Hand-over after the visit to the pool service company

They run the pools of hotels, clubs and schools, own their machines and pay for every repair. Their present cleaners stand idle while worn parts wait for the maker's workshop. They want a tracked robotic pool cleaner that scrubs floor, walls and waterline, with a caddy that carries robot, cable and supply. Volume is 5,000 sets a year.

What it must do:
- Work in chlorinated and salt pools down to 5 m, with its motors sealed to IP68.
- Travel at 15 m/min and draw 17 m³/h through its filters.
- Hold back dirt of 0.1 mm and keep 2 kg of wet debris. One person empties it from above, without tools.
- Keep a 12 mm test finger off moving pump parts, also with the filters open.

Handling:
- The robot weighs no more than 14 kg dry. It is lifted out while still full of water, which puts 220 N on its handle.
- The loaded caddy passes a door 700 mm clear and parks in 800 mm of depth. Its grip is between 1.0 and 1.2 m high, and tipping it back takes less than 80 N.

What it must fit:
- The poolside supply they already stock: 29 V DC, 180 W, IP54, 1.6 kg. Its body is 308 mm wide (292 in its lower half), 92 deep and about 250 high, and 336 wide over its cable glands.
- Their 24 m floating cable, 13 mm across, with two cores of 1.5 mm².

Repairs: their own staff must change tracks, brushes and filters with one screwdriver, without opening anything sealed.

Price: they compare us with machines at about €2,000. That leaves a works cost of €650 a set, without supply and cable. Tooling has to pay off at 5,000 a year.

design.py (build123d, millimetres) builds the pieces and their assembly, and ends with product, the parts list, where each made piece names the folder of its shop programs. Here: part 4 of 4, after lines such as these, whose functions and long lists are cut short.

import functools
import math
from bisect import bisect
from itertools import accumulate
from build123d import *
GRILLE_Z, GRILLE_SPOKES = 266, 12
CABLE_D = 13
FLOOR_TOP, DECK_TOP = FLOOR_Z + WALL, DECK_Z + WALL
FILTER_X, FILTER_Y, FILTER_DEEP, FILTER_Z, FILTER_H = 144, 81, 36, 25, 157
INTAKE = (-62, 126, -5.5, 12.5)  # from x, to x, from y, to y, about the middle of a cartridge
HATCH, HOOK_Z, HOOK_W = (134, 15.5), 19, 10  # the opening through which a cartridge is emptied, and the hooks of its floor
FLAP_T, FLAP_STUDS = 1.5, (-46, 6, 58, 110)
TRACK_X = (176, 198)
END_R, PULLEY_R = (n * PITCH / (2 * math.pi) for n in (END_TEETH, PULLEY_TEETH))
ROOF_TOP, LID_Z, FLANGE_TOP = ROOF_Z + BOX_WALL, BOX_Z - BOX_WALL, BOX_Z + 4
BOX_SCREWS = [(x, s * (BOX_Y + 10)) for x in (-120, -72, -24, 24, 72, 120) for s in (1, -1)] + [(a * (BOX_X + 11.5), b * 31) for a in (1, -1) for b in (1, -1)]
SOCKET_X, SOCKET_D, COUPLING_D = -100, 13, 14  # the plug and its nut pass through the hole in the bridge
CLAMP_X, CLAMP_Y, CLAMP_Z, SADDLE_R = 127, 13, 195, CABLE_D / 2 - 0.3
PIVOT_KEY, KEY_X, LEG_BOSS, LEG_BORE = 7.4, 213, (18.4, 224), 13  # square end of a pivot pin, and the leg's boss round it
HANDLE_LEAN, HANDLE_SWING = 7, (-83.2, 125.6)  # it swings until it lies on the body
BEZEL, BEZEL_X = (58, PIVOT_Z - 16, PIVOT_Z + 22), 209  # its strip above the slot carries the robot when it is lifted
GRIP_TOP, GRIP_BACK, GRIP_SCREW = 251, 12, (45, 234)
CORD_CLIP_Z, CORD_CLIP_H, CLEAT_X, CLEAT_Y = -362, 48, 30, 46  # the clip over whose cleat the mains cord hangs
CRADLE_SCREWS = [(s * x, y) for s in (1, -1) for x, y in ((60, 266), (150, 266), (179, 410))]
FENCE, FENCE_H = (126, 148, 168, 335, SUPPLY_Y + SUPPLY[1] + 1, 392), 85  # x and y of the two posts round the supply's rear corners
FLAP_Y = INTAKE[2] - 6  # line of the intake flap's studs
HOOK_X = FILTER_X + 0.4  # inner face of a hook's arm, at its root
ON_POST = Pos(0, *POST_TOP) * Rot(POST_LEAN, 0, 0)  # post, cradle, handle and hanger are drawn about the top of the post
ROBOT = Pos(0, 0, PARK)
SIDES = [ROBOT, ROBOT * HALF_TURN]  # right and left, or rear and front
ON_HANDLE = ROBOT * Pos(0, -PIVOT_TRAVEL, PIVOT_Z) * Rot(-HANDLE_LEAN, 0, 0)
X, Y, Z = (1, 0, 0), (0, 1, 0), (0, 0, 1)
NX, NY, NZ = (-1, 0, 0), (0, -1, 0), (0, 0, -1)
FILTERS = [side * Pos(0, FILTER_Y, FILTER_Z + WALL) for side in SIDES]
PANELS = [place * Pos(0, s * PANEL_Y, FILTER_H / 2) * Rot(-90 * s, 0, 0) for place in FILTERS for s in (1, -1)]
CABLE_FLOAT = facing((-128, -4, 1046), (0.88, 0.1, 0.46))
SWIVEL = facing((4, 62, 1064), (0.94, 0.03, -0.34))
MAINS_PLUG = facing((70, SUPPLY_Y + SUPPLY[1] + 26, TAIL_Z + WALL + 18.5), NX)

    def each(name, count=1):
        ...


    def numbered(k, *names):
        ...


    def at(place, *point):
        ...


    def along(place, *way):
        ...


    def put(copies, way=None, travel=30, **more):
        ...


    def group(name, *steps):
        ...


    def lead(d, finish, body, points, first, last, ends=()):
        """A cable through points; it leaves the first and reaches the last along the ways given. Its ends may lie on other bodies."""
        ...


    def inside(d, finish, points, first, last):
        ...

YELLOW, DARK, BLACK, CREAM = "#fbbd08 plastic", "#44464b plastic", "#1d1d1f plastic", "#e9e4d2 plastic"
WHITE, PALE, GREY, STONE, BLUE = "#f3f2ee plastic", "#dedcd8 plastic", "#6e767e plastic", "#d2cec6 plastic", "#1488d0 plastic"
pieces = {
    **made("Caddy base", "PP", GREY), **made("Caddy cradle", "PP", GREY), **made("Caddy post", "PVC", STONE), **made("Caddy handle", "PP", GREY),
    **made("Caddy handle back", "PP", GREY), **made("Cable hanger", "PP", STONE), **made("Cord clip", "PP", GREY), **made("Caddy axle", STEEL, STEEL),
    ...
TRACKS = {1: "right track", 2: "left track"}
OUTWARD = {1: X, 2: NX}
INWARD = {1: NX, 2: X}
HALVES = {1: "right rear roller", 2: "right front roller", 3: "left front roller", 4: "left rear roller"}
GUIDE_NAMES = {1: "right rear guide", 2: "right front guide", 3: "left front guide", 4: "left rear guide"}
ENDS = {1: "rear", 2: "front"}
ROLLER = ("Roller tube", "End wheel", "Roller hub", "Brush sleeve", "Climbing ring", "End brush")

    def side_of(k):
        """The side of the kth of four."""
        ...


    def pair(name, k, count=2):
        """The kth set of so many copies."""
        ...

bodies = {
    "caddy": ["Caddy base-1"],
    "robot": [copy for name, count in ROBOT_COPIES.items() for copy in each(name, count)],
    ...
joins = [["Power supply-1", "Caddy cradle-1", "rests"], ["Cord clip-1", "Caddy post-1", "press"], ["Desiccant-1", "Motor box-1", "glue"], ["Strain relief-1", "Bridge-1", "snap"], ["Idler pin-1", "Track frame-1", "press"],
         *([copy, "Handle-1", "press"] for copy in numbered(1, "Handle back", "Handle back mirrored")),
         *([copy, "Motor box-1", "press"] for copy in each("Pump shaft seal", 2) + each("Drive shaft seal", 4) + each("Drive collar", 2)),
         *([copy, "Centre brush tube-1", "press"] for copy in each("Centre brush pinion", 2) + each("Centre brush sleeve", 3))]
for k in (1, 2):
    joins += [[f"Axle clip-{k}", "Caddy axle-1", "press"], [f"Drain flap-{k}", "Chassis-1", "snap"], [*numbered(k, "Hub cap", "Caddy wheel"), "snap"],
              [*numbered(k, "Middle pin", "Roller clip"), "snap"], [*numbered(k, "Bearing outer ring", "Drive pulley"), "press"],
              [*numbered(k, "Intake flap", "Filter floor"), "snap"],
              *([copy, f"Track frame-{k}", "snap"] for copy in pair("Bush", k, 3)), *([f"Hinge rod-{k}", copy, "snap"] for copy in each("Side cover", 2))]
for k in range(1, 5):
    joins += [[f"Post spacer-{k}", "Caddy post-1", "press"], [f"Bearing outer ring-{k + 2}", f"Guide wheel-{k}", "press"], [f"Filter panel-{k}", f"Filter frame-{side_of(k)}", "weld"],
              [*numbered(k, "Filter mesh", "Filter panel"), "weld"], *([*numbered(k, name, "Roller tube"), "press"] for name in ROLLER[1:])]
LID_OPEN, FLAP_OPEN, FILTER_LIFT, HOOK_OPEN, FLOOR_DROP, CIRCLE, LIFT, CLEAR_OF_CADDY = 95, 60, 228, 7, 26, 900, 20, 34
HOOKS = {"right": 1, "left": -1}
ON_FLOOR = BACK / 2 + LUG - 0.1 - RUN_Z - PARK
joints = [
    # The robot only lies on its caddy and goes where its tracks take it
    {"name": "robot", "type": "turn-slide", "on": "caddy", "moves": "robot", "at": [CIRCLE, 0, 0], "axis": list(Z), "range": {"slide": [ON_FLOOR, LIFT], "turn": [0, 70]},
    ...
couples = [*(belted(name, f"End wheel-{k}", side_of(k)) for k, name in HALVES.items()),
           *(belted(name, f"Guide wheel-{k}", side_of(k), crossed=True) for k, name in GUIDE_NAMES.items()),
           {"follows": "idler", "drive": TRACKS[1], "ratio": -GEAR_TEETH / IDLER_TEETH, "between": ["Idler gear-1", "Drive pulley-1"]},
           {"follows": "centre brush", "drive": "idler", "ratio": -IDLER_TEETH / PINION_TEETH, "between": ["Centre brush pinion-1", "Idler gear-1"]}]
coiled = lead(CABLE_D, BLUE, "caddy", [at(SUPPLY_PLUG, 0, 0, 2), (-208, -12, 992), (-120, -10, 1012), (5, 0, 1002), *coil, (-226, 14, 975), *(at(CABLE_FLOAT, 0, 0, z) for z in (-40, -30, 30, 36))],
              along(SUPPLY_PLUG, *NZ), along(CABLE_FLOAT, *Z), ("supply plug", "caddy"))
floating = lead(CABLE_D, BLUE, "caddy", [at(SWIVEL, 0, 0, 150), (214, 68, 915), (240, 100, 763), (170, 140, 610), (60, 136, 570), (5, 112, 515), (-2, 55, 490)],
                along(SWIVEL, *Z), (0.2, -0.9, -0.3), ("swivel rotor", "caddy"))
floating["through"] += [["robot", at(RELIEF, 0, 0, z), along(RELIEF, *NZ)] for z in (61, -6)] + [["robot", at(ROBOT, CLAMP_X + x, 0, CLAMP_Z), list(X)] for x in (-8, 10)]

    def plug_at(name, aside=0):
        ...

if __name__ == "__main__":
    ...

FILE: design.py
    # Rails: 29 V 6.2 A from the poolside supply (its switch stops everything, its current limit trips on a short), through cable, swivel and socket to J1 and the board's fuse;
    #   5 V 0.1 A from the board's regulator, for controller, tilt sensor and encoders.
    #   A shunt behind the 6.3 A fuse reads the whole current, and the controller holds it under 6 A by the motors' duty. Running takes 3.3 A for the pump and 0.6 A a track;
    #   a stalled track at its 3 A limit needs 40 % duty and so 1.2 A of the supply, which makes 5.8 A with both stalled and the pump on.
    # Left and right gear motor (1.3 A rated, 3 A peak): a DRV8871 bridge each, on J2 and J3; the same six-way leads carry 5 V and the Hall signals.
    # Pump motor (3.3 A at 17 m3/h, 3.9 A rated; the controller ramps it up): low-side MOSFET with shunt and freewheel diode, on J4.
    # The cable's two 1.5 mm2 cores drop the rail to about 26 V under load. No brakes: at rest the bridges short their motors.
    # The controller's own temperature sensor reads the air in the box, and pauses the cycle at 70 C.
    # Each motor's lead has a service loop: it is plugged in while its motor still lies beside the open box.
    cables = [
        coiled, floating,
        lead(CABLE_D + 4, DARK, "caddy", [at(CABLE_FLOAT, 0, 0, z) for z in (31, 50)], along(CABLE_FLOAT, *Z), along(CABLE_FLOAT, *Z)),
        lead(CABLE_D - 1, DARK, "caddy", [at(CABLE_FLOAT, 0, 0, 50), (-46, 32, 1073), at(SWIVEL, 0, 0, 0)], along(CABLE_FLOAT, *Z), along(SWIVEL, *Z), ("caddy", "swivel body")),
        lead(7, "black rubber", "caddy", [(168, 318, 309), (198, 314, 338), (170, 290, 395), (128, 262, 415),
                                        *(at(ON_POST, CLEAT_X + x, y, CORD_CLIP_Z + z) for x, y, z in ((40, 34, 24), (0, 34, 30), (-40, 36, 26), (-62, 70, 10))),
                                        (0, 345, 405), (80, 392, 330), (112, 392, 250), (112, 390, 165), at(MAINS_PLUG, 0, 0, 0)], X, NX, ("caddy", "mains plug")),
        inside(6, BLUE, [(CLAMP_X + 10, 0, CLAMP_Z), (153, 17, 198), (138, 41, 204), (60, 50, 222), (-40, 50, 236), (-80, 28, 242), (SOCKET_X, 0, ROOF_TOP + 25)], X, NZ),
        *(inside(2.4, colour, [(SOCKET_X + u, -4, 169), (SOCKET_X + u, -24, 167), (SOCKET_X + u, -34.5, 155), (SOCKET_X + u - 3, -34, 139), (SOCKET_X + u - 10, -28, 132), plug_at("supply", u)], NY, Z)
          for u, colour in ((2, "red plastic"), (-2, "black plastic"))),
        inside(4, "black plastic", [plug_at("left"), (-68, 14, 131), (-100, 14, 131), (-122, 16, 131), (-126, -4, 131), (-102, -8, 131), (-62, -6, 131), (-42, 4, 123)], NZ, (0.6, 0.2, -0.8)),
        inside(4, "black plastic", [plug_at("right"), (-40, -31, 128), (0, -34.4, 130), (50, -30, 138), (84, -10, 142), (76, 18, 142), (52, 16, 136), (44, 6, 123)], NZ, (-0.2, -0.4, -0.9)),
        inside(4, "red plastic", [plug_at("pump"), (-92, 30, 124), (-112, 31, 106), (-104, 31, 84), (-60, 31, 81), (-36, 29, 88), (-22, 20, 92)], NZ, (0.75, -0.66, 0)),
    ]

    POST_FRONT, POST_REAR, POST_UP = along(ON_POST, *NY), along(ON_POST, *Y), along(ON_POST, *Z)
    order = [
        group("motor unit", put("Motor box-1"), put("Socket O-ring-1", Z), put("Cable socket-1", Z, 50), put("Socket nut-1", NZ, 110), put("Desiccant-1", NZ, 120),
              put("Control board-1", NZ, 100), put(each("Board screw", 4), NZ, 110),
              *(step for k in (1, 2) for step in (
                  group(f"drive {k}", put(numbered(k, "Drive gear motor", "Drive motor shaft")), put(f"Motor shim-{k}", OUTWARD[k], 40)),
                  put(f"@drive {k}", path=[[31 * INWARD[k][0], 0, 0], [0, 0, -70]]), put(pair("Screw O-ring", k, 4), OUTWARD[k]),
                  put(pair("Motor screw", k, 4), OUTWARD[k], 40), *(put(seal, OUTWARD[k]) for seal in pair("Drive shaft seal", k)))),
              put(numbered(1, "Pump motor", "Pump motor shaft"), NZ, 160), put(pair("Screw O-ring", 3, 4), Z, 50), put(pair("Motor screw", 3, 4), Z, 60),
              *(put(seal, Z, 45) for seal in each("Pump shaft seal", 2)), put("Box gasket-1", NZ), put("Motor box cover-1", NZ), put(each("Box screw", len(BOX_SCREWS)), Z, 170),
              put("Impeller duct-1", Z, 40), put(each("Duct screw", 4), Z, 90), put("Impeller-1", Z, 70), put("Impeller screw-1", Z, 70),
              *(put(f"Drive collar-{k}", OUTWARD[k]) for k in (1, 2))),
        *(group(name, put(f"Roller tube-{k}"), *(put(f"{piece}-{k}", OUTWARD[side_of(k)], 180) for piece in ROLLER[3:]),
                put(f"Roller hub-{k}", INWARD[side_of(k)]), put(f"End wheel-{k}", OUTWARD[side_of(k)], 55)) for k, name in HALVES.items()),
        group("centre brush", put("Centre brush tube-1"), *(put(copy, X, 345) for copy in each("Centre brush sleeve", 3)), put("Centre brush pinion-1", X), put("Centre brush pinion-2", NX)),
        *(group(f"pulley {k}", put(f"Drive pulley-{k}"), put(numbered(k, "Bearing outer ring", "Bearing inner ring"), INWARD[k])) for k in (1, 2)),
        *(group(name, put(f"Guide wheel-{k}"), put(numbered(k + 2, "Bearing outer ring", "Bearing inner ring"), INWARD[side_of(k)])) for k, name in GUIDE_NAMES.items()),
        *(group(f"frame {k}", put(f"Track frame-{k}"), put(pair("Side float", k), INWARD[k], 45), put(pair("Bush", k, 3), NZ, 60),
                *([put("Idler pin-1", NX, 45), put("Idler gear-1", NX)] if k == 1 else [])) for k in (1, 2)),
        *(group(f"{end} filter", put(f"Filter frame-{k}"),
                *(step for panel, s in zip((2 * k - 1, 2 * k), (1, -1)) for step in (
                    group(f"panel {panel}", put(f"Filter panel-{panel}"), put(f"Filter mesh-{panel}", along(PANELS[panel - 1], *NZ))), put(f"@panel {panel}", along(PANELS[panel - 1], *Z)))),
                group(f"{end} floor", put(f"Filter floor-{k}"), put(f"Intake flap-{k}", Z, 40)), put(f"@{end} floor", NZ, 40))
          for k, end in ENDS.items()),
        *(group(f"{end} lid", put(f"Filter lid-{k}"), put(f"Lid catch-{k}", NZ, 120), put(f"Catch screw-{k}", NZ, 120), put(f"Hinge rod-{k}", X, 330)) for k, end in ENDS.items()),
        group("bridge", put("Bridge-1"), put("Strain relief-1", Z)),
        group("handle", put("Handle-1"), put("Grip back-1", along(ON_HANDLE, *Y), 110), put(each("Grip screw", 2), along(ON_HANDLE, *Y), 110)),
        *(group(f"cover {k}", put(f"Side cover-{k}"), group(f"pivot {k}", put(f"Pivot pin-{k}"), put(f"Friction washer-{k}", OUTWARD[k])),
                put(f"@pivot {k}", INWARD[k], 120), put(f"Handle latch-{k}", INWARD[k], 100), put(pair("Latch screw", k), INWARD[k], 100)) for k in (1, 2)),
        group("robot", put("Chassis-1"), put(each("Drain flap", 2), NZ),
              put(each("Roller clip", 2), NZ, 70), put(each("Clip screw", 4), NZ), put(each("Middle pin", 2), NZ, 60),
              put("@motor unit", Z, 110), put(each("Unit screw", 4), Z, 220), put("Outlet grille-1", Z), put("@centre brush", NZ, 70),
              *(put(f"@{name}", OUTWARD[side_of(k)], 210) for k, name in HALVES.items()),
              *(step for k in (1, 2) for step in (
                  put(f"Track-{k}", OUTWARD[k], 40), put(f"Drive pin-{k}", OUTWARD[k], 60), put(f"@pulley {k}", OUTWARD[k], 40),
                  *(put(f"@{GUIDE_NAMES[guide]}", OUTWARD[k], 40) for guide in (2 * k - 1, 2 * k)), put(f"@frame {k}", OUTWARD[k], 45), put(pair("Frame screw", k, 4), OUTWARD[k], 45))),
              put(each("End panel", 2), Z, 190), put(each("Panel screw", 4), Z, 150),
              *(put(f"@cover {k}", OUTWARD[k], 110) for k in (1, 2)), put(each("Cover screw", 4), NZ, 40),
              put("Suction wall-1", Z, 140), put("Motor plug-1", Z, 90), put("Plug nut-1", Z, 90), put("Cable clamp-1", Z, 90), put(each("Clamp screw", 2), Z, 100),
              put("@handle", Z, 120, aside={f"Pivot pin-{k}": [(KEY_X - BEZEL_X + 0.1) * way for way in INWARD[k]] for k in (1, 2)}),
              *(step for k, hand in ((1, ""), (2, " mirrored")) for step in (
                  put(f"Pivot washer-{k}", OUTWARD[k], 50), put(f"Pivot screw-{k}", OUTWARD[k], 60), put(f"Handle float{hand}-1", OUTWARD[k], 180),
                  put(f"Handle back{hand}-1", OUTWARD[k], 180), put(f"Leg screw-{k}", INWARD[k], 40))),
              put("@bridge", path=[[0, 0, 125], [0, 300, 0]]), put(each("Corner trim", 2) + each("Corner trim mirrored", 2), path=[[0, 0, 125], [0, 400, 0]]),
              put(each("Deck screw", 12), path=[[0, 0, 150], [0, 400, 0]]),
              *(put(f"@{end} filter", path=[[0, 0, FILTER_LIFT], along(SIDES[k - 1], 0, 200, 0)]) for k, end in ENDS.items()),
              *(put(f"@{end} lid", path=[[0, 0, 90], along(SIDES[k - 1], 0, 230, 0)]) for k, end in ENDS.items())),
        group("post", put("Caddy post-1"), put(each("Post spacer", 4), POST_REAR, 45), put("Cord clip-1", POST_UP, 10 - CORD_CLIP_Z)),
        put("Caddy base-1"), put("Caddy axle-1", X, 470), *(put(f"{name}-{k}", OUTWARD[k], 50) for name in ("Caddy wheel", "Axle clip", "Hub cap") for k in (1, 2)),
        put("Caddy cradle-1", Z, 140), put(each("Cradle screw", len(CRADLE_SCREWS)), Z, 340), put("@post", POST_UP, 170), put(each("Post bolt", 4), POST_FRONT, 60),
        put(each("Cap nut", 6)[2:], POST_REAR, 200), put("Caddy handle-1", POST_UP, 70), put(each("Neck bolt", 2), POST_FRONT, 60),
        put(each("Cap nut", 2), POST_REAR, 60), put("Cable hanger-1", POST_FRONT), put(each("Hanger screw", 2), POST_REAR, 120),
        put("Caddy handle back-1", POST_REAR), put(each("Caddy handle screw", 4), POST_REAR, 90),
        put("Power supply-1", path=[[0, 0, FENCE_H + 10], [0, 220, 0]]), put("Mains plug-1", Y, 120), put("@robot", path=[[0, 0, LIFT], [0, -480, 0]]),
        put("Cable float-1", Z, 120), put(numbered(1, "Swivel body", "Swivel rotor"), Z, 120), put("Supply plug-1", NX, 80),
    ]

    def driven(degrees):
        """Where the joints stand when the robot has driven so far round its curve. It runs on its tracks, 15 m/min at 60 rpm, and the rollers' blades scrub at 1.5 times that."""
        middle, rolled = sum(TRACK_X) / 2, degrees / PULLEY_R
        return {"robot.turn": CLEAR_OF_CADDY + degrees, "right track": rolled * (CIRCLE - middle), "left track": rolled * (CIRCLE + middle)}

    product = {
        "name": "Tracked commercial pool cleaner on its caddy",
        "yearly": 5000,
        "pieces": pieces, "bodies": bodies, "joins": joins, "joints": joints, "couples": couples, "cables": cables, "order": order,
        "bends": [*([f"Lid catch-{k}", "Bridge-1"] for k in (1, 2)), *(numbered(k, "Handle latch", "Pivot pin") for k in (1, 2))],
        "limbs": [*({"name": f"{end} flap", "of": f"Intake flap-{k}", "box": [[INTAKE[0] - 5, FLAP_Y + 4, -1], [INTAKE[1] + 5, HATCH[1], FLAP_T + 1]],
                     "at": at(FILTERS[k - 1], 0, FLAP_Y + 4, FLAP_T), "axis": list(OUTWARD[k]), "range": [0, FLAP_OPEN]} for k, end in ENDS.items()),
                  *({"name": f"{end} {hook} hook", "of": f"Filter floor-{k}", "box": [[s * (HOOK_X + 3) - 7, -HOOK_W, 0.5], [s * (HOOK_X + 3) + 7, HOOK_W, HOOK_Z + 7]],
                     "at": at(FILTERS[k - 1], s * (HOOK_X + 1), 0, 0.5), "axis": along(FILTERS[k - 1], 0, s, 0), "range": [0, HOOK_OPEN]} for k, end in ENDS.items() for hook, s in HOOKS.items())],
        "stops": [*({"joint": f"{end} lid", "at": LID_OPEN, "between": numbered(k, "Filter lid", "End panel")} for k, end in ENDS.items()),
                  *({"joint": "handle.turn", "at": angle, "between": ["Handle-1", copy]} for angle, copy in zip(HANDLE_SWING, ("End panel-1", "Side cover-1")))],
        "drives": [*({"joint": name, "by": numbered(k, "Drive gear motor", "Drive motor shaft"), "rated": 3, "peak": 6, "speed": 360, "brake": False} for k, name in TRACKS.items()),
                   {"joint": "impeller", "by": numbered(1, "Pump motor", "Pump motor shaft"), "rated": 0.24, "peak": 0.38, "speed": 16800, "brake": False}],
        "carries": [{"on": ["Cable hanger-1"], "newtons": 30}],  # the coiled cable
        "tools": [{"on": f"Filter frame-{k}", "at": at(FILTERS[k - 1], 0, 0, FILTER_H / 4), "payload_kg": 1} for k in (1, 2)],
        "show": [{"move": {"robot.slide": LIFT}, "seconds": 0.3}, {"move": {"robot.turn": CLEAR_OF_CADDY}, "seconds": 0.8}, {"move": {"robot.slide": ON_FLOOR}, "seconds": 0.5},
                 {"move": {**driven(22), "impeller": 2700, "handle.turn": -35}, "seconds": 1.8, "steady": True}, {"move": {**driven(8), "impeller": 4350, "handle.turn": 25}, "seconds": 1.1, "steady": True},
                 {"move": {"handle.turn": 0, "front lid": LID_OPEN, "rear lid": LID_OPEN}, "seconds": 0.7}, {"move": {"front filter": 170, "rear filter": 120}, "seconds": 0.8}],
        # Mass: 12 kg of robot; the caddy's 4.5 kg and the supply's 1.6 kg are estimates. The handle lifts the robot while it is still full of water.
        # IP68 is the rating of the motor unit and its plug; the rest of the robot floods and the supply is IP54
        "spec": {"grams": 18100, "volts": 29, "watts": 180, "ip": 68, "depth_m": 5,
                 "loads": [{"on": "Handle-1", "newtons": 220, "way": list(Z), "at": at(ON_HANDLE, 0, 0, GRIP_TOP - 30)}],
                 "flows": [{"of": "water", "bar": 0.05, "in": at(SIDES[k - 1], (INTAKE[0] + INTAKE[1]) / 2, FILTER_Y + (INTAKE[2] + INTAKE[3]) / 2, FLOOR_TOP), "out": at(ROBOT, 30, 0, GRILLE_Z - 6),
                            "open": {f"{end} flap": FLAP_OPEN}} for k, end in ENDS.items()]},
    }
